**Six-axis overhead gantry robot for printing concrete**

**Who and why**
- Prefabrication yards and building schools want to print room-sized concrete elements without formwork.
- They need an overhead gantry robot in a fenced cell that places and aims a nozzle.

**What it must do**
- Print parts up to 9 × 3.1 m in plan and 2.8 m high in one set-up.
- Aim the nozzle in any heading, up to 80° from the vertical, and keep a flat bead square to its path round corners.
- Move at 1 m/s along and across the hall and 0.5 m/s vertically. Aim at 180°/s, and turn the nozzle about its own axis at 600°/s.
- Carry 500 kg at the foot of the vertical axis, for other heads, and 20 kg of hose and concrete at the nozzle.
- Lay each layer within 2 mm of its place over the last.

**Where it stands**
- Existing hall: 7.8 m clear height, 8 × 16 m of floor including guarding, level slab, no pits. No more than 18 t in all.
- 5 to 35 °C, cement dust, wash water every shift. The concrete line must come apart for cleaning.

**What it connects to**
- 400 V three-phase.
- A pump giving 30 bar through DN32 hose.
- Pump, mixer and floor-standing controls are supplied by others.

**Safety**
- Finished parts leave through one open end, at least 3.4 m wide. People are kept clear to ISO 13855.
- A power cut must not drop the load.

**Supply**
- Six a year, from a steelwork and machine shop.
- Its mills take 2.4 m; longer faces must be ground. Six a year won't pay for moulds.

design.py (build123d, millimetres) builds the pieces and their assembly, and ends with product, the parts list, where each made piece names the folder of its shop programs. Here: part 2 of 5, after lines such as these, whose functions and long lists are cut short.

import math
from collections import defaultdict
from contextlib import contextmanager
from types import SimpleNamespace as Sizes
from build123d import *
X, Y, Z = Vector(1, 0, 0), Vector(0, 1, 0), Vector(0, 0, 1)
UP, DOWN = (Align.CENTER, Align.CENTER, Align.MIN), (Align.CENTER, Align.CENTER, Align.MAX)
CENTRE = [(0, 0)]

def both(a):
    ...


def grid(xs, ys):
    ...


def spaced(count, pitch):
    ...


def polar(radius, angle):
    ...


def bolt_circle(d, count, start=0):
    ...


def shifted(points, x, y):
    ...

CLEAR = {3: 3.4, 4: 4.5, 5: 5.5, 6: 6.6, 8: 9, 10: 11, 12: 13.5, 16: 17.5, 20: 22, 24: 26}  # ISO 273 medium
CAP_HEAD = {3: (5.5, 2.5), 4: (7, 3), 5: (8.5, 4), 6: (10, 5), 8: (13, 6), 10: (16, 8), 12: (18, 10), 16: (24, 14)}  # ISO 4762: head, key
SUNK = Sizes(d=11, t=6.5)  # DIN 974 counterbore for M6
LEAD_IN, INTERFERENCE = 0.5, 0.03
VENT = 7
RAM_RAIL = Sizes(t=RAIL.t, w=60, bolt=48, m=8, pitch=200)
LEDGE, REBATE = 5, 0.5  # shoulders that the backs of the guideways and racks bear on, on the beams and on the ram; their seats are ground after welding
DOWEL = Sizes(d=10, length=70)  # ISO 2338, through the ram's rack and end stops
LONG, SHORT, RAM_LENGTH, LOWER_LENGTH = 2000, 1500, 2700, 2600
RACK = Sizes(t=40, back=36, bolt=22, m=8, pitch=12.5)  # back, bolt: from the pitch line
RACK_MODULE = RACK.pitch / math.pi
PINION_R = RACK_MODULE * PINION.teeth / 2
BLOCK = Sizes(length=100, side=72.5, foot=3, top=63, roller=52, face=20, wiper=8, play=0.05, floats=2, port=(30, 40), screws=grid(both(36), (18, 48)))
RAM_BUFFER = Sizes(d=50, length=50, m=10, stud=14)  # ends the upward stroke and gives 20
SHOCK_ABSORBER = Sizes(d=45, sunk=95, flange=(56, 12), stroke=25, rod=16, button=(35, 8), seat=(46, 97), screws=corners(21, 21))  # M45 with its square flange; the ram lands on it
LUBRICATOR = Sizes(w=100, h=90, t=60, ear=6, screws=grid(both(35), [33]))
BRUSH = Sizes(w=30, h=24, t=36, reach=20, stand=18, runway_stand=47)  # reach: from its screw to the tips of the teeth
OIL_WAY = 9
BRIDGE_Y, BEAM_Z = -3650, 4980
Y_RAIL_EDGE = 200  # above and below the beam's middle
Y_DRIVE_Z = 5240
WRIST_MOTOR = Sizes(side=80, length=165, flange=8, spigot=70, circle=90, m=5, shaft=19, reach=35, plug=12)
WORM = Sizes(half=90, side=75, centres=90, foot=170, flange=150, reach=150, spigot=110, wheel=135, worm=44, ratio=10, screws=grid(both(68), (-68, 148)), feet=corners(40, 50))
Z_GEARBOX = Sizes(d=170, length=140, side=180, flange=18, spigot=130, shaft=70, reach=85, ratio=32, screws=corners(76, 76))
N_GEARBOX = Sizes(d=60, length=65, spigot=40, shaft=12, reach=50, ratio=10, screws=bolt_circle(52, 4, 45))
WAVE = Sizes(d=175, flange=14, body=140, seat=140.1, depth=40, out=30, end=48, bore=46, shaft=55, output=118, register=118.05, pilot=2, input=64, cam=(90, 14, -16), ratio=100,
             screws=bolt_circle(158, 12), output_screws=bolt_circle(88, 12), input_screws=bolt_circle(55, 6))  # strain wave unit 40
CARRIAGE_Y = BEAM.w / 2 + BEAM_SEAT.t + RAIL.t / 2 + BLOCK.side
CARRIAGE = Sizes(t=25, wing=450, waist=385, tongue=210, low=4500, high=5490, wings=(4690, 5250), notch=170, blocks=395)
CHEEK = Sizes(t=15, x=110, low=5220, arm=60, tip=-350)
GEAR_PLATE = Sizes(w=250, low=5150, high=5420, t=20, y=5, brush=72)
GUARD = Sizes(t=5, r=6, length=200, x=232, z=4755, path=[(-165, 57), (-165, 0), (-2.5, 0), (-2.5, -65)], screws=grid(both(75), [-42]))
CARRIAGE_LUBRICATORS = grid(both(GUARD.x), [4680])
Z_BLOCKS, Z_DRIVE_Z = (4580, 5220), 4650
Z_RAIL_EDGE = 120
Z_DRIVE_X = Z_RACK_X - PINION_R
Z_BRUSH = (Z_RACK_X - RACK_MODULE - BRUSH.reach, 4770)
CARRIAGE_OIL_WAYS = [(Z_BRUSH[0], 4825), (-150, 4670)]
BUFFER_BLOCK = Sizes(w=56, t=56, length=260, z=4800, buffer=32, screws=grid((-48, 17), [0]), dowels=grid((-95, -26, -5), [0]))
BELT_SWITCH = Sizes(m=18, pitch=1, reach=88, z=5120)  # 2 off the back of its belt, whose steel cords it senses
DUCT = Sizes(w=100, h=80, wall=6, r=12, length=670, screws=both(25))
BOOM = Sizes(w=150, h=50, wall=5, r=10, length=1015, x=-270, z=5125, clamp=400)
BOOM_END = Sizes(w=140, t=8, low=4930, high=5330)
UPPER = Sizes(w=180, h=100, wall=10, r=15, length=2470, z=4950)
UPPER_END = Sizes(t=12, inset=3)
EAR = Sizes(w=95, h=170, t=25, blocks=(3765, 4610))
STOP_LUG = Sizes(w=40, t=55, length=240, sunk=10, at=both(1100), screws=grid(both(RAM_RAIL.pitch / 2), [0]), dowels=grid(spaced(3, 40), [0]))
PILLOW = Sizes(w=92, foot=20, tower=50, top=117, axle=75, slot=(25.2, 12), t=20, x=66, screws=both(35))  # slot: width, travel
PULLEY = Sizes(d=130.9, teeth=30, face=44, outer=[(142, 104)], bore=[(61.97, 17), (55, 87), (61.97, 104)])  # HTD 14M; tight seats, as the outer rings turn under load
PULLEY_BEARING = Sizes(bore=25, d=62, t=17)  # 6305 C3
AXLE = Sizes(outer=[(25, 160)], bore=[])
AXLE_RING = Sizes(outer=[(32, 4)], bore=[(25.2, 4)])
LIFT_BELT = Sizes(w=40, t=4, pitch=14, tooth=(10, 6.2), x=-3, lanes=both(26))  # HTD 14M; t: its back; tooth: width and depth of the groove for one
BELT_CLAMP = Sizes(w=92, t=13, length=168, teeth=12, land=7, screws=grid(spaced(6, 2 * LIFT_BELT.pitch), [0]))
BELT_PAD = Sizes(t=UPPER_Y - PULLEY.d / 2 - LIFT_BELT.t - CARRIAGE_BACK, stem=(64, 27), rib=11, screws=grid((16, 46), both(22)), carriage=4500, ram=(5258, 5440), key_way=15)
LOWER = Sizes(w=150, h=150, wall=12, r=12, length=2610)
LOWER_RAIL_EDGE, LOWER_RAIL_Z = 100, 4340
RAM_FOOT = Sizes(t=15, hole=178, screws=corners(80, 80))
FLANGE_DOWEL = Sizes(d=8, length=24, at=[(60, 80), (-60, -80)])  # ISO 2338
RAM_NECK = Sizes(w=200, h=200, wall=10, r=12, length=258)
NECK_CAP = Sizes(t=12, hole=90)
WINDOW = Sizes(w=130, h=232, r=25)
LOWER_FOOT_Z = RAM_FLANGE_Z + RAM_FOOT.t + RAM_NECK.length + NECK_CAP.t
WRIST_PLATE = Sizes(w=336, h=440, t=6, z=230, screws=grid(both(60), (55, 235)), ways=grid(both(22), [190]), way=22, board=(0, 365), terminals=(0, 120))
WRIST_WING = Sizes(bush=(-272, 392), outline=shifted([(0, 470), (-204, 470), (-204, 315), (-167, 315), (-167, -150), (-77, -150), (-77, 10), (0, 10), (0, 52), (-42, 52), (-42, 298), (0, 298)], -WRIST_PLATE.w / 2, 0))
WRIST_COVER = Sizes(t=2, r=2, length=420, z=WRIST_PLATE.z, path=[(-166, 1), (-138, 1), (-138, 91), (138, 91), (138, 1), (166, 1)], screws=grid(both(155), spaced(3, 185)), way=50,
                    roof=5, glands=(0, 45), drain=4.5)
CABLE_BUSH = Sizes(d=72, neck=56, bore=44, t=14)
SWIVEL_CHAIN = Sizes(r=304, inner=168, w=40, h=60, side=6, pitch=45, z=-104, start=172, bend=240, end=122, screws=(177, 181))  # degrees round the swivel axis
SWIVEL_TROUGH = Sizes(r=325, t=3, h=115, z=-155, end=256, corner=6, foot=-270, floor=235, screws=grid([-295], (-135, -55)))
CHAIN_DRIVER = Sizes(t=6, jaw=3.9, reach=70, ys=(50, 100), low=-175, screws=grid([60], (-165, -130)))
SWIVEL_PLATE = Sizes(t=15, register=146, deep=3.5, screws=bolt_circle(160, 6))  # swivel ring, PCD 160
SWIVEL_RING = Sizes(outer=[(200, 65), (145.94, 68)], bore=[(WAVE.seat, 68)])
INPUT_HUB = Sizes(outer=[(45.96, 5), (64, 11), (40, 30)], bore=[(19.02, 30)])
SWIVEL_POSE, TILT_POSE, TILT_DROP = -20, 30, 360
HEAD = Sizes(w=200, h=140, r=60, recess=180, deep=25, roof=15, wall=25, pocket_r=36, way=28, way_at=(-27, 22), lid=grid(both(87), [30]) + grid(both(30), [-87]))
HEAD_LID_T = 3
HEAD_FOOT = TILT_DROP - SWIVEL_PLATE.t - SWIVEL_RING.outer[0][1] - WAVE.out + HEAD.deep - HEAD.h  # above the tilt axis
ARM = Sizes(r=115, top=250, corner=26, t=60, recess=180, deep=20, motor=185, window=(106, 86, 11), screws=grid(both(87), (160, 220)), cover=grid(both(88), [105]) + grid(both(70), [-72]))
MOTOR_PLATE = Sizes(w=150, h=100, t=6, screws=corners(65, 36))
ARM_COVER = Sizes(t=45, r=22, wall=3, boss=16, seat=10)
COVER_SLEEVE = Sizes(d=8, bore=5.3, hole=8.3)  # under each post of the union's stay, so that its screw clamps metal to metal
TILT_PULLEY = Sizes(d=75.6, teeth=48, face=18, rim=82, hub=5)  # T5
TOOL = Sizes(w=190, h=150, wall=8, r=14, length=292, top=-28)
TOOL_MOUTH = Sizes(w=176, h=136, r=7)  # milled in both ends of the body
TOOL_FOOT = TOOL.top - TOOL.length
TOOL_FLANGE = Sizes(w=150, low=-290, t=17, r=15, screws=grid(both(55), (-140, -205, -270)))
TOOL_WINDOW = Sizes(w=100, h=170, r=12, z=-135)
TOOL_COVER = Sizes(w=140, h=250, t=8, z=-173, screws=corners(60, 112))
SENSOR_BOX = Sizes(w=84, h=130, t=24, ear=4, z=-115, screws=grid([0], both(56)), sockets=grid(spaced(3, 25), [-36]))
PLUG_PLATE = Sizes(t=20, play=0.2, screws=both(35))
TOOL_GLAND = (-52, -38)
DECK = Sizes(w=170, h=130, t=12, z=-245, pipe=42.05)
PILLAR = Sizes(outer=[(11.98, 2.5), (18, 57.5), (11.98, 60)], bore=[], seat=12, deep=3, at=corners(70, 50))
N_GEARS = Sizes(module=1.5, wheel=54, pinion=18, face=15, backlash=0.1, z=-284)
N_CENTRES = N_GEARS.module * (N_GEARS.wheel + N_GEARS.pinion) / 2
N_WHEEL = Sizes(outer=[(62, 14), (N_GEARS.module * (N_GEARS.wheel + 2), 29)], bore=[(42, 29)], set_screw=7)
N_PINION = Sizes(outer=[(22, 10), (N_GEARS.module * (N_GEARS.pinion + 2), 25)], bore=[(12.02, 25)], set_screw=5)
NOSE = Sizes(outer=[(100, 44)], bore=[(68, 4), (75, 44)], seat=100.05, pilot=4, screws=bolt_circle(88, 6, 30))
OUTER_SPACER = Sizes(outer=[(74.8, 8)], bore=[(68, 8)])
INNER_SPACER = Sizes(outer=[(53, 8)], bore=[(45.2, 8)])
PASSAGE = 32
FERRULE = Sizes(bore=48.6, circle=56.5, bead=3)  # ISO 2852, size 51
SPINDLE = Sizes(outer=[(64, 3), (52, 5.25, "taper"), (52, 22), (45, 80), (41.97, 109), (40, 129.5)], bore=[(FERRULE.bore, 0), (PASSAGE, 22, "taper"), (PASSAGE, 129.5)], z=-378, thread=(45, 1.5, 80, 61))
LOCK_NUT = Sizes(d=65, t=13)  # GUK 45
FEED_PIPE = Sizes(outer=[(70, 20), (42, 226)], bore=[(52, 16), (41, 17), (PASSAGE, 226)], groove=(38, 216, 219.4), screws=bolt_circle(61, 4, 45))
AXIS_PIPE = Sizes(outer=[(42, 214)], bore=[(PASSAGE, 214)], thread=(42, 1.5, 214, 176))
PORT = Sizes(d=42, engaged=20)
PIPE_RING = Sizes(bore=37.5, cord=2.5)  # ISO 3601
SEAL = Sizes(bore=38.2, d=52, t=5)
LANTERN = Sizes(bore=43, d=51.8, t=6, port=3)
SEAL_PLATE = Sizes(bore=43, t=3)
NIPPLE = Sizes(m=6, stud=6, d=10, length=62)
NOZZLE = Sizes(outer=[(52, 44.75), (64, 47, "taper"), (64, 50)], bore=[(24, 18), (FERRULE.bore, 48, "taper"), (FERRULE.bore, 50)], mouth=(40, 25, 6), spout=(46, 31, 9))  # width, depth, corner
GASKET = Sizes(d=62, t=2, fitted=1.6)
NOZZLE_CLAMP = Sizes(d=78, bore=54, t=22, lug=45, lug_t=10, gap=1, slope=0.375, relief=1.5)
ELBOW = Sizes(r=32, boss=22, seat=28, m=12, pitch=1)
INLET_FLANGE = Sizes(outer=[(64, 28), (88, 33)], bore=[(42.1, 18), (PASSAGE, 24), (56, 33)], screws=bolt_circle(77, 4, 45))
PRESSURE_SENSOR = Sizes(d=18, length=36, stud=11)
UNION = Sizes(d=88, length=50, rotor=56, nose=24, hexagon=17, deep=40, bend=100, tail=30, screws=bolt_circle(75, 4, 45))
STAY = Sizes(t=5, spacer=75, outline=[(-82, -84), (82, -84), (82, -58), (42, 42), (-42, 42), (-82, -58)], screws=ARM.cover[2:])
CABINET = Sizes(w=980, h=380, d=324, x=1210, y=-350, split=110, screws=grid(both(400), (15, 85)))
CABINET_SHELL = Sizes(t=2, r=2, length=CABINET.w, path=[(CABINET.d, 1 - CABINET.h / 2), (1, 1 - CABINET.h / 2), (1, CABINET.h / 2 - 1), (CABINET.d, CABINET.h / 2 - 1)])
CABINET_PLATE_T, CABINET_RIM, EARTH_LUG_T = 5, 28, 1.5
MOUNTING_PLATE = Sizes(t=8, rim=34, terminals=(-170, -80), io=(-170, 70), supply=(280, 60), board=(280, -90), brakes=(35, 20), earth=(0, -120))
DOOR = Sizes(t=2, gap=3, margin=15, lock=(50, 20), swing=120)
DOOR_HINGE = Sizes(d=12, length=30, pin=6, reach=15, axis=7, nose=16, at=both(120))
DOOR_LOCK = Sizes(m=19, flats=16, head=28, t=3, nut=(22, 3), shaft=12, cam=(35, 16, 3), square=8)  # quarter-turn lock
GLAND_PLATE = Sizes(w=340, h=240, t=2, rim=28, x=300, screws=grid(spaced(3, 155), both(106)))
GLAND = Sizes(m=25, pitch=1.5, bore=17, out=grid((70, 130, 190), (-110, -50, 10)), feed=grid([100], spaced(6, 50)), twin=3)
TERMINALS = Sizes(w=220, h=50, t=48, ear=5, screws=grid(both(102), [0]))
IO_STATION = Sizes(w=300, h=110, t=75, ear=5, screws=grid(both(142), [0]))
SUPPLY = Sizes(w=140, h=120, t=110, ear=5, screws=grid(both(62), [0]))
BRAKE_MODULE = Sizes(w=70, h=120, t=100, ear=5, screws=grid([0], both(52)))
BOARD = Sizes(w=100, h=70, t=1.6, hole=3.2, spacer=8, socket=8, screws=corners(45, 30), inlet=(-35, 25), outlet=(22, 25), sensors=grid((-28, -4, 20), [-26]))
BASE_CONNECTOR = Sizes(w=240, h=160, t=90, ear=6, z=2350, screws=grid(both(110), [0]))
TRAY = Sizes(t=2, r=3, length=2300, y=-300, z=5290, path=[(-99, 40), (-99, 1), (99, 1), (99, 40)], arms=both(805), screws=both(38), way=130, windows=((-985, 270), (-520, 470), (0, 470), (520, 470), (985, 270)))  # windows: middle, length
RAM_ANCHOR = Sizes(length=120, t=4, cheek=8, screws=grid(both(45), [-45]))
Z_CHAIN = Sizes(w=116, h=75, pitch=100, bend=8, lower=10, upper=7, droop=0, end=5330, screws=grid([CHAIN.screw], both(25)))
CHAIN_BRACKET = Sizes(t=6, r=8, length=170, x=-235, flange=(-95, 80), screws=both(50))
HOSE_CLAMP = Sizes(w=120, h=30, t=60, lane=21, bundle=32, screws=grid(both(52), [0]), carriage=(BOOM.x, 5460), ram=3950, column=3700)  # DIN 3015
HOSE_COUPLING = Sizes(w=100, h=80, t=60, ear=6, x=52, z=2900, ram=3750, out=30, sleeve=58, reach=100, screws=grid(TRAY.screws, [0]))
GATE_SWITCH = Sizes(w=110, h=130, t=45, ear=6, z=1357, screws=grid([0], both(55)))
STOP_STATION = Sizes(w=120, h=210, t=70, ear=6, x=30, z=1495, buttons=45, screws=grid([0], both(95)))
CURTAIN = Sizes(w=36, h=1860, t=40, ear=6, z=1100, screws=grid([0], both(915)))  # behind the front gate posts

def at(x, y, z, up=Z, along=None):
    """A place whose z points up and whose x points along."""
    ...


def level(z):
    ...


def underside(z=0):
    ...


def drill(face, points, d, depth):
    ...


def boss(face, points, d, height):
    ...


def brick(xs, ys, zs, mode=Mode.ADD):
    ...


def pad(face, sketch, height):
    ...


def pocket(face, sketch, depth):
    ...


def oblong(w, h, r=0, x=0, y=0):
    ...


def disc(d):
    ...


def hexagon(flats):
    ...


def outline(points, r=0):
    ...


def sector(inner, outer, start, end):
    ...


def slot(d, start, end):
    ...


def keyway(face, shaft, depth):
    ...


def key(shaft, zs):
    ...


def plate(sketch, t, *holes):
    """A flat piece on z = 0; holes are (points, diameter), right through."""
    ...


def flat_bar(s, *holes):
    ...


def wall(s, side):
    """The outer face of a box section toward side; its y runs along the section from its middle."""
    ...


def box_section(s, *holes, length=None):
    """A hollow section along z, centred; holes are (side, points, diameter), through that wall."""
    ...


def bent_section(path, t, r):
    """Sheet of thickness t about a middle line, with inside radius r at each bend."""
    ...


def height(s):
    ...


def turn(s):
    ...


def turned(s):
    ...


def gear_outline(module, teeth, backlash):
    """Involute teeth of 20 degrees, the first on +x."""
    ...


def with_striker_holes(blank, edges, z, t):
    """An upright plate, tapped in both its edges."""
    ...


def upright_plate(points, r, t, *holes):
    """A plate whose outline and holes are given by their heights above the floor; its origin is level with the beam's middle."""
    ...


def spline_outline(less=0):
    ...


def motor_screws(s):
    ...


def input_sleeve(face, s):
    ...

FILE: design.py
def make_sun(s, face, motor):
    with BuildPart() as sun:
        boss(underside(-s.length / 4), CENTRE, s.shaft - 2, s.length / 2)
        input_sleeve(face, motor)
    return sun.part


def planet_carrier(s, reach):
    boss(level(-s.length / 5), CENTRE, s.shaft, s.length / 5 + reach)
    boss(underside(-s.length / 5), CENTRE, 0.7 * s.d, s.length / 5)
    drill(level(-s.length / 4 + 0.5), CENTRE, s.shaft - 1, s.length)


def make_lift_carrier():
    shoulder = Z_GEARBOX.reach - RACK.t
    with BuildPart() as carrier:
        planet_carrier(Z_GEARBOX, shoulder)
        pad(level(shoulder), spline_outline(), RACK.t)
    return carrier.part


def make_nozzle_carrier():
    s = N_GEARBOX
    with BuildPart() as carrier:
        planet_carrier(s, s.reach)
        key(s.shaft, (0.55 * s.reach, s.reach - 1))
    return carrier.part


def make_wave_housing():
    w = WAVE
    with BuildPart() as case:
        boss(level(-w.depth), CENTRE, w.body, w.depth + w.out - 3)
        chamfer(case.edges().filter_by(GeomType.CIRCLE), 0.8)
        Cylinder(w.d / 2, w.flange, align=UP)
        drill(level(w.flange), w.screws, CLEAR[6], w.flange)
        drill(level(w.out), CENTRE, w.output + 0.9, w.out - 2)  # the output turns in here, on crossed rollers
        Hole(w.shaft / 2 + 0.45)
        d, t, z = w.cam
        drill(level(z + 0.1), CENTRE, d + 0.9, t + 0.2)
    return case.part


def make_wave_output():
    with BuildPart() as output:
        boss(underside(WAVE.out), CENTRE, WAVE.output, WAVE.out - 2.3)
        chamfer(output.edges().filter_by(GeomType.CIRCLE), LEAD_IN)
        drill(level(WAVE.out), WAVE.output_screws, 6, 13)
        drill(level(WAVE.out), CENTRE, WAVE.shaft + 0.9, WAVE.out)
    return output.part


def make_wave_generator():
    w = WAVE
    with BuildPart() as shaft:
        boss(level(-w.end), CENTRE, w.shaft, w.end + w.out + 1)
        boss(level(-w.end), CENTRE, w.input, w.end - w.depth - 0.4)
        d, t, z = w.cam
        boss(underside(z), CENTRE, d, t)  # the cam with its flexible bearing
        drill(underside(-w.end), w.input_screws, 4, 7)
        drill(underside(-w.end), CENTRE, w.bore, w.end + w.out + 1)
    return shaft.part


# ======== Carriage

Y_BLOCK_SCREWS = {side: [(x + u, BEAM_Z + side * (Y_RAIL_EDGE + v)) for x in both(CARRIAGE.blocks) for u, v in BLOCK.screws] for side in both(1)}
Z_BLOCK_SCREWS = [(side * (Z_RAIL_EDGE + v), z + u) for side in both(1) for z in Z_BLOCKS for u, v in BLOCK.screws]
LUG_X = RAM_RAIL.bolt - Z_RAIL_EDGE
BUFFER_BLOCK_SCREWS, BUFFER_BLOCK_DOWELS = ([(LUG_X, BUFFER_BLOCK.z + u) for u, _ in points] for points in (BUFFER_BLOCK.screws, BUFFER_BLOCK.dowels))
BELT_SWITCHES = [(LIFT_BELT.x + lane, BELT_SWITCH.z) for lane in LIFT_BELT.lanes]
Y_BRUSH_Z = Y_DRIVE_Z - PINION_R + RACK_MODULE + BRUSH.reach


def pad_points(points, z):
    """Holes of an upright belt pad whose middle is at height z."""
    return [(LIFT_BELT.x + v, z + u) for u, v in points]


def make_carriage_plate():
    c, drive = CARRIAGE, (Z_DRIVE_X, Z_DRIVE_Z)
    low, high = c.wings
    ramp = c.wing - c.waist
    half = [(c.tongue, c.low), (c.tongue, low), (c.wing, low), (c.wing, BEAM_Z - c.notch), (c.waist, BEAM_Z - c.notch + ramp),
            (c.waist, BEAM_Z + c.notch - ramp), (c.wing, BEAM_Z + c.notch), (c.wing, high), (c.tongue, high), (c.tongue, c.high)]
    tip, under = HOSE_CLAMP.carriage[0] - HOSE_CLAMP.w / 2 - 15, 2 * HOSE_CLAMP.carriage[1] - c.high
    hose_arm = [(tip, c.high), (tip, under), (-c.tongue, under)]
    blank = upright_plate(half + hose_arm + [(-x, z) for x, z in half[-2::-1]], 15, c.t,
                         (Y_BLOCK_SCREWS[1] + Y_BLOCK_SCREWS[-1] + Z_BLOCK_SCREWS + pad_points(BELT_PAD.screws, BELT_PAD.carriage), CLEAR[10]),
                         ([p for p in pad_points(BELT_CLAMP.screws, BELT_PAD.carriage) if p[1] > c.low], BELT_PAD.key_way), (BUFFER_BLOCK_SCREWS, CLEAR[12]), (BUFFER_BLOCK_DOWELS, DOWEL.d),
                         ([drive], Z_GEARBOX.spigot), (shifted(Z_GEARBOX.screws, *drive), 12), (BELT_SWITCHES, BELT_SWITCH.m), ([Z_BRUSH], 6), (CARRIAGE_OIL_WAYS, OIL_WAY),
                         ([p for place in CARRIAGE_LUBRICATORS for p in shifted(LUBRICATOR.screws, *place)] + shifted(HOSE_CLAMP.screws, *HOSE_CLAMP.carriage), 6),
                         ([p for x in both(GUARD.x) for p in shifted(GUARD.screws, x, GUARD.z)], 8))
    return with_striker_holes(blank, both(c.waist), BEAM_Z, c.t)


def make_carriage_cheek():
    front, under = GEAR_PLATE.y + GEAR_PLATE.t, CARRIAGE.high - CHEEK.arm
    with BuildPart() as cheek:
        add(upright_plate([(front, CHEEK.low), (CARRIAGE_Y, CHEEK.low), (CARRIAGE_Y, CARRIAGE.high), (CHEEK.tip, CARRIAGE.high), (CHEEK.tip, under), (front, under)], 4, CHEEK.t,
                          ([((front + CARRIAGE_Y) / 2, (CHEEK.low + CARRIAGE.high) / 2)], 120)))
        drill(at(TRAY.y, CARRIAGE.high - BEAM_Z, CHEEK.t / 2, Y), grid(DUCT.screws, [0]), 6, 18)
    return cheek.part


def make_gearbox_plate():
    g = GEAR_PLATE
    return plate(oblong(g.w, g.high - g.low, 8, y=(g.high + g.low) / 2 - Y_DRIVE_Z), g.t, (CENTRE, WORM.spigot), (WORM.screws, 10), ([(-g.brush, Y_BRUSH_Z - Y_DRIVE_Z)], 6))


def make_rail_guard():
    g = GUARD
    with BuildPart() as guard:
        pad(level(-g.length / 2), bent_section(g.path, g.t, g.r), g.length)
        drill(at(-g.t, 0, 0, -X, Z), g.screws, CLEAR[8], g.t)
        drill(at(-g.t, CARRIAGE_LUBRICATORS[0][1] - g.z, 0, -X, Z), LUBRICATOR.screws, CLEAR[6], g.t)
    return guard.part


BUFFER_SEAT, ABSORBER_SEAT = at(-BUFFER_BLOCK.length / 2, 0, BUFFER_BLOCK.buffer, -X), at(BUFFER_BLOCK.length / 2, 0, BUFFER_BLOCK.t / 2, X)


def make_buffer_block():
    b = BUFFER_BLOCK
    with BuildPart() as block:
        add(flat_bar(b, (b.dowels, DOWEL.d)))
        drill(underside(), b.screws, 12, 24)
        drill(BUFFER_SEAT, CENTRE, RAM_BUFFER.m, 22)
        drill(ABSORBER_SEAT, CENTRE, *SHOCK_ABSORBER.seat)
        drill(ABSORBER_SEAT, SHOCK_ABSORBER.screws, 6, 14)
    return block.part


def make_shock_absorber():
    """Its flange stands on z = 0. At the end of the stroke the button sinks into the body, whose rim is the fixed stop."""
    s, (side, t), (button, thick) = SHOCK_ABSORBER, SHOCK_ABSORBER.flange, SHOCK_ABSORBER.button
    rim = RAM_BUFFER.length - s.stroke
    with BuildPart() as body:
        boss(level(-s.sunk), CENTRE, s.d, s.sunk + rim)
        chamfer(body.edges().filter_by(GeomType.CIRCLE), 1)
        pad(level(0), oblong(side, side, 4), t)
        drill(level(t), s.screws, CLEAR[6], t)
        drill(level(rim), CENTRE, button + 1, thick + 1)
        drill(level(rim), CENTRE, s.rod, s.sunk)
    return body.part


def make_absorber_plunger():
    s, end = SHOCK_ABSORBER, underside(RAM_BUFFER.length)
    with BuildPart() as plunger:
        boss(end, CENTRE, *s.button)
        chamfer(plunger.edges().sort_by(Axis.Z)[-1], 1)
        boss(end, CENTRE, s.rod, s.sunk - 1)
    return plunger.part


def make_chain_boom():
    return box_section(BOOM, (Y, shifted(HOSE_CLAMP.screws, 0, BOOM.clamp), 6), (-Y, CENTRE, VENT))


Z_CHAIN_FOOT = (Z_CHAIN.lower - Z_CHAIN.upper) * Z_CHAIN.pitch


def make_boom_end():
    e, left, (low, high) = BOOM_END, BOOM.x - BOOM.w / 2, (BOOM.z + z for z in both(BOOM.h / 2))
    shape = [(-e.w / 2, e.low), (e.w / 2, e.low), (e.w / 2, e.high), (-e.w / 2, e.high), (-e.w / 2, high), (left, high), (left, low), (-e.w / 2, low)]
    return upright_plate(shape, BOOM.r, e.t, ([(v, Z_CHAIN.end - Z_CHAIN_FOOT - u) for u, v in Z_CHAIN.screws], 6))


def make_cable_duct():
    feet = grid(DUCT.screws, both(CHEEK.x))
    return box_section(DUCT, (-Y, feet, CLEAR[6]), (Y, feet, 13), (Y, [(0, CHAIN_BRACKET.x + x) for x in CHAIN_BRACKET.screws], 6))


def make_belt_switch():
    with BuildPart() as switch:
        Cylinder(BELT_SWITCH.m / 2, BELT_SWITCH.reach, align=DOWN)
        pad(level(0), hexagon(24), 4)
        Cylinder(8, 16, align=UP)
    return switch.part


def make_lubricator():
    s = LUBRICATOR
    with BuildPart() as pump:
        pad(level(0), oblong(s.w, s.h, 8), s.t)
        for y in (-22, 8):  # windows onto the oil cartridge
            pocket(level(s.t), oblong(64, 22, 3, y=y), 12)
        drill(level(s.t), s.screws, CLEAR[6], s.t)
        drill(level(s.t), s.screws, 13, s.t - s.ear)
    return pump.part


# ======== Telescope

RAM_BOLTS = spaced(RAM_LENGTH // RAM_RAIL.pitch, RAM_RAIL.pitch)
RAM_DOWELS = [z + u for z in STOP_LUG.at for u, _ in STOP_LUG.dowels]
PILLOW_SCREWS = grid(both(PILLOW.x), PILLOW.screws)
LOWER_Z = LOWER_FOOT_Z + LOWER.length / 2
NECK_UP = RAM_FOOT.t + RAM_NECK.length / 2


def stage_tube(s, rail_edge, *holes):
    """Two rebates in the front wall seat the guideways and set their gauge."""
    with BuildPart() as tube:
        add(box_section(s, *holes))
        for side in both(1):
            brick((side * (rail_edge - RAM_RAIL.w), side * s.w), (-s.h, REBATE - s.h / 2), both(s.length), Mode.SUBTRACT)
    return tube.part


def make_upper_stage():
    return stage_tube(UPPER, Z_RAIL_EDGE, (-Y, grid(both(LUG_X), RAM_BOLTS), RAM_RAIL.m), (-Y, grid(both(LUG_X), RAM_DOWELS), DOWEL.d))


def make_stage_end():
    e = UPPER_END
    return plate(oblong(UPPER.w - 2 * e.inset, UPPER.h - 2 * e.inset, UPPER.r - e.inset), e.t, (shifted(PILLOW_SCREWS, LIFT_BELT.x, 0), 8), (CENTRE, 40))


def make_ear():
    return plate(oblong(EAR.w, EAR.h, 3, x=EAR.w / 2), EAR.t, ([(LOWER_RAIL_EDGE - UPPER.w / 2 + v, u) for u, v in BLOCK.screws], CLEAR[10]))


def make_stop_lug():
    s = STOP_LUG
    with BuildPart() as lug:
        add(flat_bar(s, (s.screws, CLEAR[8]), (s.dowels, DOWEL.d)))
        drill(level(s.t), s.screws, CAP_HEAD[8][0] + 2, s.sunk)
    return lug.part


def make_pulley_pillow():
    """The axle slides in its slot, drawn by a screw through its top."""
    p, (width, travel) = PILLOW, PILLOW.slot
    half = [(p.w / 2, 0), (p.w / 2, p.foot), (p.tower / 2, p.foot), (p.tower / 2, p.top)]
    seat = p.axle + (width - PULLEY_BEARING.bore) / 2
    with BuildPart() as pillow:
        pad(level(0), outline(half + [(-x, y) for x, y in half[::-1]], 2), p.t)
        pocket(level(p.t), slot(width, (0, seat), (0, seat + travel)), p.t)
        drill(at(0, p.foot, p.t / 2, Y), grid(p.screws, [0]), CLEAR[8], p.foot)
        drill(at(0, p.top, p.t / 2, Y), CENTRE, CLEAR[10], p.top - p.axle)
    return pillow.part


def make_lift_pulley():
    p, (wide, deep) = PULLEY, LIFT_BELT.tooth
    with BuildSketch() as lane:
        Circle(p.outer[0][0])
        Circle(p.d / 2, mode=Mode.SUBTRACT)
        with PolarLocations((p.d + wide) / 2 - deep, p.teeth):
            Circle(wide / 2)
    with BuildPart() as pulley:
        turn(p)
        for z in LIFT_BELT.lanes:
            pocket(level((height(p) + p.face) / 2 + z), lane.sketch, p.face)
    return pulley.part


def make_pulley_axle():
    d = AXLE.outer[0][0]
    with BuildPart() as axle:
        turn(AXLE)
        drill(at(0, d / 2, height(AXLE) / 2, Y), grid([0], both(PILLOW.x)), 10, d)
    return axle.part


def make_axle_ring():
    return turned(AXLE_RING)


def make_belt(centres, d, s):
    with BuildPart() as belt:
        with BuildSketch():
            SlotCenterToCenter(centres, d + 2 * s.t)
            SlotCenterToCenter(centres, d, mode=Mode.SUBTRACT)
        extrude(amount=s.w / 2, both=True)
    return belt.part


def make_belt_pad():
    """The clamp is screwed down on the rib between the belts, metal to metal, so that no preload passes through them."""
    c, (stem, neck) = BELT_CLAMP, BELT_PAD.stem
    with BuildPart() as block:
        brick(both(c.length / 2), both(stem / 2), (0, neck))
        brick(both(c.length / 2), both(c.w / 2), (neck, BELT_PAD.t))
        brick(both(c.length / 2), both(BELT_PAD.rib / 2), (neck, BELT_PAD.t + LIFT_BELT.t))
        drill(underside(), c.screws, CLEAR[8], BELT_PAD.t + LIFT_BELT.t)
        drill(underside(), BELT_PAD.screws, 10, 26)
    return block.part


def make_belt_clamp():
    """Twelve teeth of each belt lie in its grooves."""
    c, (wide, deep) = BELT_CLAMP, LIFT_BELT.tooth
    section = slot(wide, (0, -wide), (0, deep - wide / 2))
    with BuildPart() as groove:
        pad(at(0, 0, 0, -Y), section, c.w / 2)
        revolve(Plane.XZ * (section & oblong(wide, 4 * wide, x=wide / 2)), Axis.Z, 180)
    with BuildPart() as clamp:
        add(flat_bar(c, (c.screws, 8)))
        with Locations(*[Rot(0, 0, turn_by) * Pos(x, -c.land) for turn_by in (0, 180) for x in spaced(c.teeth, LIFT_BELT.pitch)]):
            add(groove.part, mode=Mode.SUBTRACT)
    return clamp.part


def make_lower_stage():
    clamp, screws = ([p for z in BELT_PAD.ram for p in pad_points(points, z - LOWER_Z)] for points in (BELT_CLAMP.screws, BELT_PAD.screws))
    hose = shifted(HOSE_CLAMP.screws, 0, HOSE_CLAMP.ram) + shifted(HOSE_COUPLING.screws, HOSE_CLAMP.lane, HOSE_COUPLING.ram) + shifted(RAM_ANCHOR.screws, 0, Z_CHAIN.end)
    rails = shifted(grid(both(LOWER_RAIL_EDGE - RAM_RAIL.bolt), RAM_BOLTS), 0, LOWER_RAIL_Z - LOWER_Z)
    key_ways = [(Y, [(-x, z) for x, z in points], d) for points, d in ((clamp, BELT_PAD.key_way), (screws, 19))]
    return stage_tube(LOWER, LOWER_RAIL_EDGE, (Y, shifted(hose, 0, -LOWER_Z), 6), (-Y, rails, RAM_RAIL.m), (-Y, clamp, CLEAR[8]), (-Y, screws, CLEAR[10]), *key_ways)


def make_neck_cap():
    return plate(oblong(RAM_NECK.w, RAM_NECK.h, RAM_NECK.r), NECK_CAP.t, (CENTRE, NECK_CAP.hole))


def make_ram_neck():
    with BuildPart() as neck:
        add(box_section(RAM_NECK, (Y, shifted(WRIST_PLATE.screws, 0, -NECK_UP), 8), (Y, shifted(WRIST_PLATE.ways, 0, -NECK_UP), WRIST_PLATE.way)))
        pocket(wall(RAM_NECK, -Y), oblong(WINDOW.w, WINDOW.h, WINDOW.r), RAM_NECK.wall)
    return neck.part


def make_ram_foot():
    return plate(oblong(RAM_NECK.w, RAM_NECK.h, RAM_NECK.r), RAM_FOOT.t, (CENTRE, RAM_FOOT.hole), (RAM_FOOT.screws, 10), (FLANGE_DOWEL.at, FLANGE_DOWEL.d))


# ======== Wrist

def make_wrist_plate():
    w = WRIST_PLATE
    return plate(oblong(w.w, w.h, 5, y=w.z), w.t, (w.screws, CLEAR[8]), (w.ways, w.way),
                 (shifted(WRIST_COVER.screws, 0, WRIST_COVER.z) + shifted(TERMINALS.screws, *w.terminals), 5), (shifted(BOARD.screws, *w.board), 3))


def make_wrist_wing():
    return plate(outline(WRIST_WING.outline, 5), WRIST_PLATE.t, ([WRIST_WING.bush], CABLE_BUSH.neck), (SWIVEL_TROUGH.screws, CLEAR[6]))


COVER_HALF, COVER_DEEP = WRIST_COVER.path[3]
COVER_WAY = at(-COVER_HALF - WRIST_COVER.t / 2, COVER_DEEP / 2, WRIST_WING.bush[1] - WRIST_COVER.z, -X)


def make_wrist_cover():
    c = WRIST_COVER
    with BuildPart() as cover:
        pad(level(-c.length / 2), bent_section(c.path, c.t, c.r), c.length)
        drill(at(0, 0, 0, -Y), c.screws, CLEAR[5], c.t)
        drill(COVER_WAY, CENTRE, c.way, c.t)
    return cover.part


def cover_end(t, holes, d):
    deep = COVER_DEEP - WRIST_COVER.t / 2
    return plate(oblong(2 * COVER_HALF - WRIST_COVER.t, deep, WRIST_COVER.r, y=deep / 2), t, (grid(holes, [COVER_DEEP / 2]), d))


def make_cover_floor():
    return cover_end(WRIST_COVER.t, [0], WRIST_COVER.drain)


def make_cover_roof():
    return cover_end(WRIST_COVER.roof, WRIST_COVER.glands, GLAND.m)


def make_cover_gasket():
    c = WRIST_COVER
    with BuildPart() as gasket:
        add(plate(oblong(2 * c.path[-1][0], c.length + 10, 4), GASKET.t, (c.screws, CLEAR[5])))
        pocket(level(GASKET.t), oblong(2 * COVER_HALF - 10, c.length - 16, 4), GASKET.t)
    return gasket.part


def make_cable_bush():
    b = CABLE_BUSH
    with BuildPart() as bush:
        Cylinder(b.d / 2, b.t, align=UP)
        fillet(bush.edges().sort_by(Axis.Z)[-1], 5)
        Cylinder(b.neck / 2, WRIST_PLATE.t, align=DOWN)
        boss(underside(-WRIST_PLATE.t), CENTRE, b.neck + 4, 3)
        Hole(b.bore / 2)
    return bush.part


def swivel_runs():
    """Centre, radius and the angles from and to: the outer run from its fixed end, the return bend, and the inner run to the yoke."""
    c = SWIVEL_CHAIN
    return [((0, 0), c.r, c.start, c.bend), (polar((c.r + c.inner) / 2, c.bend), (c.r - c.inner) / 2, c.bend, c.bend + 180), ((0, 0), c.inner, c.bend, c.end)]


def link_angles(r, start, end):
    count = round(r * math.radians(abs(end - start)) / SWIVEL_CHAIN.pitch)
    return [start + (end - start) * (k + 0.5) / count for k in range(count)]


SWIVEL_CHAIN_SCREWS = [polar(SWIVEL_CHAIN.r, angle) for angle in SWIVEL_CHAIN.screws]


def make_swivel_chain():
    """Closed links on their side."""
    c = SWIVEL_CHAIN
    with BuildPart() as chain:
        for centre, r, start, end in swivel_runs():
            pad(Pos(*centre), sector(r - c.w / 2, r + c.w / 2, start, end), c.h)
            pocket(Pos(*centre, c.h - c.side), sector(r - c.w / 2 + c.side, r + c.w / 2 - c.side, start, end), c.h - 2 * c.side)
            with Locations(*[Pos(*centre) * Rot(0, 0, angle) * Pos(r + side, 0) for angle in link_angles(r, start, end) for side in both(c.w / 2)]):
                Box(5, 4, c.h, align=UP, mode=Mode.SUBTRACT)
        drill(level(c.side), SWIVEL_CHAIN_SCREWS, 5, c.side)
    return chain.part


def make_trough_wall():
    s = SWIVEL_TROUGH
    r, y = s.r + s.t / 2, (RAM_NECK.h - s.t) / 2
    with BuildPart() as trough:
        pad(level(s.z), bent_section([(s.foot, y), (-r, y), (-r, 0)], s.t, s.corner), s.h)
        pad(level(s.z), sector(s.r, s.r + s.t, 180, s.end), s.h)
        drill(TROUGH_FOOT, s.screws, CLEAR[6], s.t)
    return trough.part


def make_trough_floor():
    s = SWIVEL_TROUGH
    return plate(sector(s.floor, s.r, SWIVEL_CHAIN.start, s.end), s.t, (SWIVEL_CHAIN_SCREWS, CLEAR[5]))


def make_chain_driver():
    """The end bracket on the yoke. Its jaws take the studs of the chain's last link."""
    s, c, x = CHAIN_DRIVER, SWIVEL_CHAIN, -HEAD.w / 2
    with BuildPart() as driver:
        brick((x, x - s.t), s.ys, (s.low, c.z + c.h + s.jaw))
        for z, side in ((c.z - 0.1, -1), (c.z + c.h + 0.1, 1)):
            brick((x, x - s.reach), s.ys, (z, z + side * s.jaw))
        drill(level(0), [polar(c.inner, c.end - SWIVEL_POSE + 8)], 12, -s.low)
        drill(DRIVER_SEAT * level(s.t), DRIVER_SCREWS, CLEAR[6], s.t)
    return driver.part

TROUGH_FOOT = at(0, RAM_NECK.h / 2 - SWIVEL_TROUGH.t, 0, -Y)
DRIVER_SEAT, DRIVER_SCREWS = at(-HEAD.w / 2, 0, 0, -X), [(y, -z) for y, z in CHAIN_DRIVER.screws]


def make_swivel_plate():
    """Its register centres the ring, and so the gearbox, on the motor."""
    s = SWIVEL_PLATE
    with BuildPart() as piece:
        add(plate(oblong(RAM_NECK.w, RAM_NECK.h, RAM_NECK.r), s.t, (CENTRE, WRIST_MOTOR.spigot), (motor_screws(WRIST_MOTOR), WRIST_MOTOR.m), (s.screws + RAM_FOOT.screws, CLEAR[10]), (FLANGE_DOWEL.at, FLANGE_DOWEL.d)))
        drill(underside(), CENTRE, s.register, s.deep)
    return piece.part


def make_swivel_ring():
    with BuildPart() as ring:
        turn(SWIVEL_RING)
        drill(level(SWIVEL_RING.outer[0][1]), SWIVEL_PLATE.screws, 10, 26)
        drill(underside(), WAVE.screws, 6, 16)
    return ring.part


def make_input_hub():
    with BuildPart() as hub:
        turn(INPUT_HUB)
        keyway(level(height(INPUT_HUB)), WRIST_MOTOR.shaft, height(INPUT_HUB))
        (_, under), (_, over), _ = INPUT_HUB.outer
        drill(level(over), WAVE.input_screws, CLEAR[4], over - under)
    return hub.part


def head_outline(inset=0, r=HEAD.r, back=0):
    """Square behind, where the arm joins, and rounded in front."""
    half = HEAD.w / 2 - inset
    with BuildSketch() as sketch:
        Polygon((-half, -half), (half, -half), (half, HEAD.w / 2 + back), (-half, HEAD.w / 2 + back), align=None)
        fillet(sketch.vertices().group_by(Axis.Y)[0], r)
    return sketch.sketch


HEAD_ROOM = HEAD.h - HEAD.deep - HEAD.roof
HEAD_WAY = at(-HEAD.w / 2, *HEAD.way_at, -X)


def make_yoke_head():
    floor = HEAD.h - HEAD.deep
    with BuildPart() as head:
        pad(level(0), head_outline(), HEAD.h)
        pocket(level(HEAD_ROOM), head_outline(HEAD.wall, HEAD.pocket_r), HEAD_ROOM)
        drill(level(HEAD.h), CENTRE, HEAD.recess, HEAD.deep - WAVE.pilot)
        drill(level(HEAD.h), CENTRE, WAVE.register, HEAD.deep)
        drill(level(floor), CENTRE, WAVE.input, HEAD.roof)
        drill(level(floor), WAVE.output_screws, CLEAR[6], HEAD.roof)
        drill(at(0, HEAD.w / 2, -HEAD_FOOT, Y, -X), ARM.screws, 10, 26)
        drill(underside(), [(x, -y) for x, y in HEAD.lid], 5, 14)
        drill(HEAD_WAY, CENTRE, HEAD.way, HEAD.wall + 5)
        drill(level(TILT_DROP - HEAD_FOOT) * DRIVER_SEAT, DRIVER_SCREWS, 6, 18)
    return head.part


def make_head_lid():
    return plate(head_outline(back=-1), HEAD_LID_T, (HEAD.lid, CLEAR[5]))


def arm_outline(inset=0):
    """A round boss with tangents up to the width of the head."""
    r, corner = ARM.r, Vector(HEAD.w / 2, ARM.top)
    x, y = polar(r, math.degrees(math.atan2(corner.Y, corner.X) - math.acos(r / corner.length)))
    with BuildSketch() as sketch:
        with BuildLine():
            Polyline((x, y), corner, (-corner.X, corner.Y), (-x, y))
            ThreePointArc((-x, y), (0, -r), (x, y))
        make_face()
        fillet(sketch.vertices().group_by(Axis.Y)[-1], ARM.corner)
        if inset:
            offset(amount=-inset)
    return sketch.sketch


def make_yoke_arm():
    with BuildPart() as arm:
        pad(level(0), arm_outline(), ARM.t)
        drill(level(ARM.t), CENTRE, WAVE.seat, ARM.t)
        drill(underside(), CENTRE, ARM.recess, ARM.deep)
        drill(underside(ARM.deep), WAVE.screws, 6, 16)
        pocket(level(ARM.t), oblong(*ARM.window, y=ARM.motor), ARM.t)
        drill(level(ARM.t), ARM.screws, CLEAR[10], ARM.t)
        drill(level(ARM.t), shifted(MOTOR_PLATE.screws, 0, ARM.motor), 6, 16)
        drill(level(ARM.t), ARM.cover, 5, 15)
    return arm.part


def make_motor_plate():
    return plate(oblong(MOTOR_PLATE.w, MOTOR_PLATE.h, 8), MOTOR_PLATE.t, (CENTRE, WRIST_MOTOR.spigot + 0.4), (motor_screws(WRIST_MOTOR), WRIST_MOTOR.m), (MOTOR_PLATE.screws, 7.5))  # wide holes set the belt's tension


def make_arm_cover():
    c = ARM_COVER
    with BuildPart() as room:
        pad(level(0), arm_outline(c.wall), c.t - c.wall)
        fillet(room.edges().group_by(Axis.Z)[-1], c.r - c.wall)
        drill(level(c.t), ARM.cover, c.boss, c.t)
    with BuildPart() as cover:
        pad(level(0), arm_outline(), c.t)
        fillet(cover.edges().group_by(Axis.Z)[-1], c.r)
        add(room.part, mode=Mode.SUBTRACT)
        drill(level(c.t), CENTRE, WAVE.bore, c.wall)
        drill(level(c.t), ARM.cover, CLEAR[5], c.t)
        drill(level(c.t), STAY.screws, COVER_SLEEVE.hole, c.t)
        drill(level(c.t), ARM.cover, 10.5, c.t - c.seat)
    return cover.part


TILT_PULLEY_T = TILT_PULLEY.hub + TILT_PULLEY.face + 2
PULLEY_SET_SCREW = at(0, 0, (TILT_PULLEY.hub + TILT_PULLEY_T) / 2, -X)


def timing_pulley():
    p = TILT_PULLEY
    boss(level(p.hub), CENTRE, p.d, p.face + 2)
    drill(level(p.hub + p.face + 1), bolt_circle(p.d, p.teeth, 180 / p.teeth), 2.6, p.face)
    for z in (p.hub, p.hub + p.face + 1):
        boss(level(z), CENTRE, p.rim, 1)
    Cylinder(WAVE.input / 2, p.hub, align=UP)


def make_motor_pulley():
    with BuildPart() as pulley:
        timing_pulley()
        drill(level(TILT_PULLEY_T), CENTRE, WRIST_MOTOR.shaft + 0.02, TILT_PULLEY_T)
        drill(PULLEY_SET_SCREW * level(TILT_PULLEY.d / 2), CENTRE, 4, TILT_PULLEY.d / 2)
        keyway(level(TILT_PULLEY_T), WRIST_MOTOR.shaft, TILT_PULLEY_T)
    return pulley.part


def make_reducer_pulley():
    with BuildPart() as pulley:
        timing_pulley()
        drill(level(TILT_PULLEY_T), CENTRE, WAVE.bore - 2, TILT_PULLEY_T)
        drill(level(TILT_PULLEY_T), WAVE.input_screws, CLEAR[4], TILT_PULLEY_T)
    return pulley.part


# ======== Nozzle unit

TOOL_MIDDLE = TOOL.top - TOOL.length / 2
PLATE_LEVELS = (TOOL_FOOT + PLUG_PLATE.t / 2, TOOL.top - PLUG_PLATE.t / 2)
BELL_D, BELL_T = FEED_PIPE.outer[0]
GREASE_PORT = at(-BELL_D / 2, 0, SEAL.t + LANTERN.t / 2, -X)


def flange_outline():
    f = TOOL_FLANGE
    with BuildSketch() as sketch:
        Rectangle(f.w, -f.low, align=(Align.CENTER, Align.MAX))
        fillet(sketch.vertices().group_by(Axis.Y)[0], f.r)
        Circle(f.w / 2)
    return sketch.sketch


def make_tool_flange():
    f = TOOL_FLANGE
    with BuildPart() as flange:
        add(plate(flange_outline(), f.t, (CENTRE, WAVE.input), (WAVE.output_screws, CLEAR[6]), (f.screws, CLEAR[8])))
        drill(level(f.t), CENTRE, WAVE.register, WAVE.pilot)
        drill(underside(), WAVE.output_screws, SUNK.d, SUNK.t)
    return flange.part


def make_tool_body():
    sides = shifted(grid(PLUG_PLATE.screws, PLATE_LEVELS), 0, -TOOL_MIDDLE)
    with BuildPart() as body:
        add(box_section(TOOL, (X, sides, CLEAR[6]), (-X, sides, CLEAR[6]), (Y, shifted(TOOL_FLANGE.screws, 0, -TOOL_MIDDLE), 8), (-Y, shifted(TOOL_COVER.screws, 0, TOOL_COVER.z - TOOL_MIDDLE), 5)))
        pocket(wall(TOOL, -Y), oblong(TOOL_WINDOW.w, TOOL_WINDOW.h, TOOL_WINDOW.r, y=TOOL_WINDOW.z - TOOL_MIDDLE), TOOL.wall)
        drill(wall(TOOL, -X), [(0, DECK.z - BELL_T + GREASE_PORT.position.Z - TOOL_MIDDLE)], NIPPLE.d + 1, TOOL.wall)
        for end in (level(TOOL.length / 2), underside(-TOOL.length / 2)):
            pocket(end, oblong(TOOL_MOUTH.w, TOOL_MOUTH.h, TOOL_MOUTH.r), PLUG_PLATE.t)
    return body.part


def plug_plate(*holes):
    """A bulkhead in a mouth of the tool body, screwed through its side walls."""
    w, h, t = TOOL_MOUTH.w - PLUG_PLATE.play, TOOL_MOUTH.h - 2 * PLUG_PLATE.play, PLUG_PLATE.t
    with BuildPart() as piece:
        add(plate(oblong(w, h, TOOL_MOUTH.r + 1), t, *holes))
        for side in both(1):
            drill(at(side * w / 2, 0, t / 2, X * side), grid(PLUG_PLATE.screws, [0]), 6, 17)
    return piece.part


def make_tool_top():
    return plug_plate((CENTRE, INLET_FLANGE.outer[0][0] + 1), (INLET_FLANGE.screws, 5), ([TOOL_GLAND], GLAND.m))


def make_tool_deck():
    """It stands clear of the body, on four pillars whose spigots keep the feed pipe and the pinion true to the spindle."""
    with BuildPart() as deck:
        add(plate(oblong(DECK.w, DECK.h, 8), DECK.t, (CENTRE, DECK.pipe), (FEED_PIPE.screws, CLEAR[4]), ([(N_CENTRES, 0)], N_GEARBOX.spigot), (shifted(N_GEARBOX.screws, N_CENTRES, 0), CLEAR[5]), (PILLAR.at, CLEAR[6])))
        drill(underside(), PILLAR.at, PILLAR.seat, PILLAR.deep)
    return deck.part


def make_deck_pillar():
    with BuildPart() as pillar:
        turn(PILLAR)
        Hole(CLEAR[6] / 2)
    return pillar.part


def make_tool_floor():
    with BuildPart() as floor:
        add(plug_plate((CENTRE, NOSE.bore[0][0]), (NOSE.screws, CLEAR[5]), (PILLAR.at, 6), ([(-68, 0)], 11)))  # the last hole drains the body
        drill(underside(), CENTRE, NOSE.seat, NOSE.pilot)
        drill(level(PLUG_PLATE.t), PILLAR.at, PILLAR.seat, PILLAR.deep)
    return floor.part


def make_tool_cover():
    c = TOOL_COVER
    return plate(oblong(c.w, c.h, 8), c.t, (c.screws, CLEAR[5]), (shifted(SENSOR_BOX.screws, 0, SENSOR_BOX.z - c.z), 5))


def make_spindle_nose():
    with BuildPart() as nose:
        turn(NOSE)
        drill(level(height(NOSE)), NOSE.screws, 5, 14)
    return nose.part


def make_outer_spacer():
    return turned(OUTER_SPACER)


def make_inner_spacer():
    return turned(INNER_SPACER)


def bead(z, mode=Mode.SUBTRACT):
    """The bead of an ISO 2852 gasket, or its groove in a ferrule."""
    with Locations(level(z)):
        Torus(FERRULE.circle / 2, FERRULE.bead / 2, mode=mode)


def make_spindle():
    """The journal at its top, where the seals run, is hardened and ground."""
    with BuildPart() as spindle:
        turn(SPINDLE)
        bead(0)
    return spindle.part


def make_feed_pipe():
    """Its open bell takes two seals. Grease that is pressed in between them drives cement paste back out of the joint."""
    d, start, end = FEED_PIPE.groove
    with BuildPart() as pipe:
        turn(FEED_PIPE)
        pocket(level(end), disc(BELL_D) - disc(d), end - start)
        drill(level(BELL_T), FEED_PIPE.screws, CLEAR[4], BELL_T)
        drill(GREASE_PORT, CENTRE, NIPPLE.m, (BELL_D - LANTERN.bore) / 2)
    return pipe.part


def make_seal_plate():
    return plate(disc(BELL_D), SEAL_PLATE.t, (CENTRE, SEAL_PLATE.bore), (FEED_PIPE.screws, 4))


def make_lantern_ring():
    s = LANTERN
    with BuildPart() as ring:
        add(plate(disc(s.d), s.t, (CENTRE, s.bore)))
        pocket(level(s.t - 1), disc(BELL_D) - disc(s.d - 3), s.t - 2)
        for way in (X, Y):
            drill(at(*(way * s.d + Z * s.t / 2), way), CENTRE, s.port, 2 * s.d)
    return ring.part


def make_grease_nipple():
    s = NIPPLE
    with BuildPart() as nipple:
        Cylinder(s.d / 2, s.length, align=UP)
        Cylinder(s.m / 2, s.stud, align=DOWN)
        pad(level(s.length), hexagon(s.d + 1), 5)
        boss(level(s.length), CENTRE, 6.5, 13)
        fillet(nipple.edges().sort_by(Axis.Z)[-1], 2)
        drill(underside(-s.stud), CENTRE, 2.5, s.stud + s.length)  # up to its ball valve
    return nipple.part


def make_pipe_ring():
    with BuildPart() as ring:
        Torus((PIPE_RING.bore + PIPE_RING.cord) / 2, PIPE_RING.cord / 2)
    return ring.part


def make_axis_pipe():
    return turned(AXIS_PIPE)


def make_nozzle():
    """The oblong mouth lays a flat bead, and the last axis keeps it square to the path. It is set by the flats of its spout."""
    with BuildPart() as nozzle:
        turn(NOZZLE)
        bead(height(NOZZLE))
        pocket(underside(), oblong(*NOZZLE.mouth), height(NOZZLE))
        pocket(underside(), disc(NOZZLE.outer[-1][0]) - oblong(*NOZZLE.spout), NOZZLE.bore[0][1])
    return nozzle.part


def cut_teeth(s, teeth):
    extrude(gear_outline(N_GEARS.module, teeth, N_GEARS.backlash), amount=height(s), dir=Z, mode=Mode.INTERSECT)


def make_spindle_gear():
    with BuildPart() as gear:
        turn(N_WHEEL)
        cut_teeth(N_WHEEL, N_GEARS.wheel)
        for side in (-X, -Y):
            drill(at(*(side * N_WHEEL.outer[0][0] / 2 + Z * N_WHEEL.set_screw), side), CENTRE, 6, 14)
    return gear.part


def make_nozzle_pinion():
    with BuildPart() as pinion:
        turn(N_PINION)
        cut_teeth(N_PINION, N_GEARS.pinion)
        keyway(level(height(N_PINION)), N_GEARBOX.shaft, height(N_PINION))
        drill(at(-N_PINION.outer[0][0] / 2, 0, N_PINION.set_screw, -X), CENTRE, 4, 8)
    return pinion.part


def make_lock_nut():
    with BuildPart() as nut:
        Cylinder(LOCK_NUT.d / 2, LOCK_NUT.t, align=UP)
        chamfer(nut.edges().sort_by(Axis.Z)[0], 4)
        drill(level(LOCK_NUT.t), CENTRE, SPINDLE.thread[0], LOCK_NUT.t)
        with PolarLocations(LOCK_NUT.d / 2, 4):
            Box(5, 6, LOCK_NUT.t, align=UP, mode=Mode.SUBTRACT)
    return nut.part


def make_rotary_seal():
    return plate(disc(SEAL.d), SEAL.t, (CENTRE, SEAL.bore))


def make_nozzle_gasket():
    with BuildPart() as gasket:
        add(plate(disc(GASKET.d), GASKET.t, (CENTRE, FERRULE.bore)))
        for z in both(GASKET.fitted / 2):
            bead(GASKET.t / 2 + z, Mode.ADD)
    return gasket.part


def make_clamp_half():
    """One lug is drilled clear and the other tapped, so that two halves close on each other and wedge the ferrules together."""
    c, (rim, thick) = NOZZLE_CLAMP, SPINDLE.outer[0]
    wedge = [(r, thick + GASKET.fitted / 2 + (rim / 2 - r) * c.slope) for r in (c.bore / 2 - 1, rim / 2 + c.relief)]
    with BuildPart() as half:
        Cylinder(c.d / 2, c.t)
        brick(both(c.lug + 8), (0, c.lug_t), both(8))
        brick(both(c.d), (-c.d, c.gap / 2), both(c.t), Mode.SUBTRACT)
        Cylinder(c.bore / 2, c.t, mode=Mode.SUBTRACT)
        revolve(Plane.XZ * outline(wedge + [(r, -z) for r, z in wedge[::-1]]), Axis.Z, mode=Mode.SUBTRACT)
        for x, d in ((c.lug, CLEAR[6]), (-c.lug, 6)):
            drill(at(x, c.lug_t, 0, Y), CENTRE, d, c.lug_t)
    return half.part


SENSOR_PORT = at(0, ELBOW.r, -ELBOW.r, Z - Y, Z + Y) * level(ELBOW.r + ELBOW.seat)
UNION_PORT, UNION_TAIL = underside(-UNION.nose), at(0, UNION.bend + UNION.tail, UNION.length + UNION.bend, Y)


def pipe_bend(z, r):
    """A quarter turn of the concrete pipe, which rises at height z and leaves toward +y."""
    revolve(level(z) * (disc(PORT.d) - disc(PASSAGE)), Axis((0, r, z), -X), 90)


def make_inlet_elbow():
    """Its ends lie on the nozzle's axis and on the tilt axis."""
    e = ELBOW
    with BuildPart() as elbow:
        pipe_bend(-e.r, e.r)
        boss(SENSOR_PORT * underside(), CENTRE, e.boss, PRESSURE_SENSOR.stud)
        drill(SENSOR_PORT, CENTRE, e.m, e.seat)
    return elbow.part


def make_inlet_flange():
    """The elbow is welded into its dish, and the feed pipe plugs into it from below."""
    with BuildPart() as flange:
        turn(INLET_FLANGE)
        drill(level(height(INLET_FLANGE)), INLET_FLANGE.screws, CLEAR[5], height(INLET_FLANGE))
    return flange.part


def make_pressure_sensor():
    s = PRESSURE_SENSOR
    with BuildPart() as sensor:
        Cylinder(s.d / 2, s.length, align=UP)
        chamfer(sensor.edges().sort_by(Axis.Z)[-1], 3)
        pad(level(0), hexagon(s.d + 1), 8)
        Cylinder(ELBOW.m / 2, s.stud, align=DOWN)
    return sensor.part


def make_pipe_gasket():
    return plate(disc(PORT.d - 0.2), GASKET.t, (CENTRE, PASSAGE + 1))


def make_union_housing():
    """Its swept tail rises outside the wrist's wing and trough, so that the hose passes them as the yoke turns."""
    u = UNION
    with BuildPart() as housing:
        Cylinder(u.d / 2, u.length, align=UP)
        chamfer(housing.edges().sort_by(Axis.Z)[-1], 1)
        pipe_bend(u.length, u.bend)
        pad(UNION_TAIL * underside(), disc(PORT.d) - disc(PASSAGE), u.tail)
        drill(underside(), CENTRE, u.rotor + 0.1, u.deep + 0.1)
        drill(level(u.deep - 11.9), CENTRE, u.rotor + 10.2, 10.2)
        drill(underside(), CENTRE, PASSAGE, u.length)
        drill(underside(), u.screws, 5, 10)
    return housing.part


def make_union_rotor():
    u = UNION
    with BuildPart() as rotor:
        pad(level(-u.nose), hexagon(50), u.hexagon)
        boss(level(u.hexagon - u.nose), CENTRE, u.rotor, u.deep + u.nose - u.hexagon)
        boss(underside(u.deep - 12), CENTRE, u.rotor + 10, 10)
        drill(UNION_PORT, CENTRE, PORT.d, PORT.engaged + GASKET.fitted)
        drill(UNION_PORT, CENTRE, PASSAGE, u.nose + u.deep)
    return rotor.part


def make_union_stay():
    return plate(outline(STAY.outline, 8), STAY.t, (CENTRE, UNION.rotor + 3), (UNION.screws + STAY.screws, CLEAR[5]))


def make_cover_sleeve():
    return plate(disc(COVER_SLEEVE.d), ARM_COVER.seat, (CENTRE, COVER_SLEEVE.bore))


def make_stay_spacer():
    return plate(disc(10), STAY.spacer, (CENTRE, 5.3))


# ======== Cabinet and electrics

DOORS = ((-CABINET.w / 2, CABINET.split), (CABINET.split, CABINET.w / 2))
DOOR_LOCKS = shifted(grid(both(DOOR.lock[0]), [DOOR.lock[1]]), CABINET.split, 0)
SHELL_UNDERSIDE = at(CABINET.d / 2, -CABINET.h / 2, -GLAND_PLATE.x, -Y, Z)
SHELL_WINDOW = (GLAND_PLATE.w - 2 * GLAND_PLATE.rim, GLAND_PLATE.h - 2 * GLAND_PLATE.rim)


def make_cabinet_shell():
    s = CABINET_SHELL
    with BuildPart() as shell:
        pad(level(-s.length / 2), bent_section(s.path, s.t, s.r), s.length)
        drill(at(0, 0, 0, -X, Z), CABINET.screws, CLEAR[10], s.t)
        pocket(SHELL_UNDERSIDE, oblong(*SHELL_WINDOW, 10), s.t)
        drill(SHELL_UNDERSIDE, GLAND_PLATE.screws, CLEAR[5], s.t)
    return shell.part


def make_gland_plate():
    return plate(oblong(GLAND_PLATE.w, GLAND_PLATE.h, 6), GLAND_PLATE.t, (GLAND_PLATE.screws, CLEAR[5]))


def cabinet_wall(glands):
    t = CABINET_SHELL.t
    return plate(oblong(CABINET.d - t, CABINET.h - 2 * t, CABINET_SHELL.r, x=(CABINET.d + t) / 2), CABINET_PLATE_T, (glands, GLAND.m))


def make_outlet_wall():
    return cabinet_wall(GLAND.out)


def make_inlet_wall():
    return cabinet_wall(GLAND.feed)


def make_cabinet_front():
    with BuildPart() as front:
        pad(level(0), oblong(CABINET.w, CABINET.h, 2), CABINET_PLATE_T)
        for left, right in DOORS:
            pocket(level(CABINET_PLATE_T), oblong(right - left - 2 * CABINET_RIM, CABINET.h - 2 * CABINET_RIM, 10, x=(left + right) / 2), CABINET_PLATE_T)
    return front.part


def lock_outline(play=0):
    return disc(DOOR_LOCK.m + play) & oblong(DOOR_LOCK.head, DOOR_LOCK.flats + play)


def cabinet_door(side, lock):
    hinged, free = side * (CABINET.w / 2 - DOOR.margin), CABINET.split + side * DOOR.gap
    with BuildPart() as door:
        pad(level(0), oblong(abs(hinged - free), CABINET.h - 2 * DOOR.gap, 4, x=(hinged + free) / 2), DOOR.t)
        pocket(Pos(*lock, DOOR.t), lock_outline(0.3), DOOR.t)
    return door.part


def make_wide_door():
    return cabinet_door(-1, DOOR_LOCKS[0])


def make_narrow_door():
    return cabinet_door(1, DOOR_LOCKS[1])


LOCK_GRIP = DOOR.t + CABINET_PLATE_T  # from the door's face to the cam behind the frame


def make_door_lock():
    s = DOOR_LOCK
    with BuildPart() as barrel:
        Cylinder(s.head / 2, s.t, align=UP)
        pad(underside(), lock_outline(), LOCK_GRIP - 0.1)
        Hole(s.shaft / 2 + 0.05)
    return barrel.part


def make_door_grip():
    s = DOOR_LOCK
    with BuildPart() as grip:
        boss(level(s.t), CENTRE, s.head - 2, 3)
        brick(both(3), both(12), (s.t, 18))
        boss(underside(s.t), CENTRE, s.shaft, s.t + LOCK_GRIP)
        pad(underside(-LOCK_GRIP), oblong(s.square, s.square), s.cam[2] - 0.2)
        drill(underside(-LOCK_GRIP - s.cam[2]), CENTRE, 5, 12)
    return grip.part


def make_lock_cam():
    reach, wide, t = DOOR_LOCK.cam
    with BuildPart() as cam:
        pad(level(0), slot(wide, (0, 0), (reach - wide / 2, 0)), t)
        chamfer(cam.edges().group_by(Axis.Z)[-1], 1)  # leads it in behind the frame
        pocket(level(t), oblong(DOOR_LOCK.square + 0.1, DOOR_LOCK.square + 0.1), t)
    return cam.part


def make_door_pin():
    h = DOOR_HINGE
    with BuildPart() as half:
        Cylinder(h.d / 2, h.length, align=DOWN)
        brick((0, h.axis), both(h.d / 3), (-h.length, 0))
        Cylinder(h.pin / 2, h.reach, align=UP)
    return half.part


def make_door_socket():
    h = DOOR_HINGE
    with BuildPart() as half:
        Cylinder(h.d / 2, h.length, align=UP)
        brick((0, h.nose), both(h.axis - DOOR.t), (0, h.length))
        drill(underside(), CENTRE, h.pin + 0.2, h.reach + 2)
    return half.part


def mounting_plate(left, right, *holes):
    m = MOUNTING_PLATE
    return plate(oblong(right - left - 2 * m.rim, CABINET.h - 2 * m.rim, 8, x=(left + right) / 2), m.t, ([p for p in CABINET.screws if left < p[0] < right], CLEAR[10]), *holes)


def make_terminal_plate():
    m = MOUNTING_PLATE
    return mounting_plate(*DOORS[0], (shifted(TERMINALS.screws, *m.terminals) + shifted(IO_STATION.screws, *m.io) + shifted(BRAKE_MODULE.screws, *m.brakes), 5), ([m.earth], 6))


def make_supply_plate():
    return mounting_plate(*DOORS[1], (shifted(SUPPLY.screws, *MOUNTING_PLATE.supply), 5), (shifted(BOARD.screws, *MOUNTING_PLATE.board), 3))


def make_device(s, m=5, slices=0):
    """A bought electrical unit on z = 0, with sunk screw seats; slices are its terminals or modules."""
    with BuildPart() as unit:
        pad(level(0), oblong(s.w, s.h, 5), s.t)
        chamfer(unit.edges().group_by(Axis.Z)[-1], 2)
        drill(level(s.t), s.screws, CLEAR[m], s.t)
        drill(level(s.t), s.screws, 2 * m + 2, s.t - s.ear)
        for x in spaced(slices, (s.w - 40) / max(slices, 1)):
            brick((x - 0.5, x + 0.5), both(s.h / 2), (s.t - 10, s.t), Mode.SUBTRACT)
    return unit.part


def make_sensor_amplifier():
    s = SENSOR_BOX
    with BuildPart() as box:
        add(make_device(s))
        boss(level(s.t), s.sockets, 16, 8)
        drill(level(s.t + 8), s.sockets, 11, 6)
        brick(both(s.w), (-16, -14), (s.t - 1, s.t), Mode.SUBTRACT)  # seam of its lid
    return box.part


def make_light_curtain():
    with BuildPart() as column:
        add(make_device(CURTAIN))
        for side in (-X, X):
            pocket(wall(CURTAIN, side), oblong(CURTAIN.h - 60, 14, 3, y=CURTAIN.t / 2), 1)
    return column.part


def make_light_barrier():
    with BuildPart() as head:
        add(make_device(GATE_SWITCH))
        for side in (-X, X):
            drill(wall(GATE_SWITCH, side), [(0, GATE_SWITCH.t / 2)], 24, 2)
    return head.part


CONNECTOR_GLANDS = [at(x, side * BASE_CONNECTOR.h / 2, HOSE_COUPLING.out, Y * side) for side, count in ((1, len(GLAND.feed)), (-1, 2)) for x in spaced(count, 37)]


def make_base_connector():
    with BuildPart() as housing:
        add(make_device(BASE_CONNECTOR, 6, 3))
        for seat in CONNECTOR_GLANDS:
            drill(seat, CENTRE, GLAND.m, 10)
    return housing.part


def make_stop_station():
    with BuildPart() as station:
        add(make_device(STOP_STATION))
        boss(level(STOP_STATION.t), [(0, -STOP_STATION.buttons)], 30, 12)  # resets from outside the fence, and unlocks the gate from inside
        drill(level(STOP_STATION.t), [(0, STOP_STATION.buttons)], 22, 20)
    return station.part


def make_stop_button():
    with BuildPart() as button:
        seat = Pos(0, STOP_STATION.buttons, STOP_STATION.t)
        boss(seat * level(14), CENTRE, 40, 14)
        fillet(button.edges().sort_by(Axis.Z)[-1], 8)
        boss(seat, CENTRE, 28, 14)
        boss(seat * underside(), CENTRE, 22, 16)
    return button.part


def make_cable_gland():
    with BuildPart() as gland:
        Cylinder(14, 28, align=UP)
        fillet(gland.edges().sort_by(Axis.Z)[-1], 4)
        pad(level(0), hexagon(30), 6)
        Cylinder(GLAND.m / 2, 8, align=DOWN)
        drill(level(28), CENTRE, GLAND.bore, 36)
    return gland.part


def make_sensor_board():
    return plate(oblong(BOARD.w, BOARD.h), BOARD.t, (BOARD.screws, BOARD.hole))


def make_earth_lug():
    return plate(oblong(26, 12, 5, x=-7), EARTH_LUG_T, (CENTRE, 6.4))


def make_board_spacer():
    return plate(disc(6), BOARD.spacer, (CENTRE, BOARD.hole))
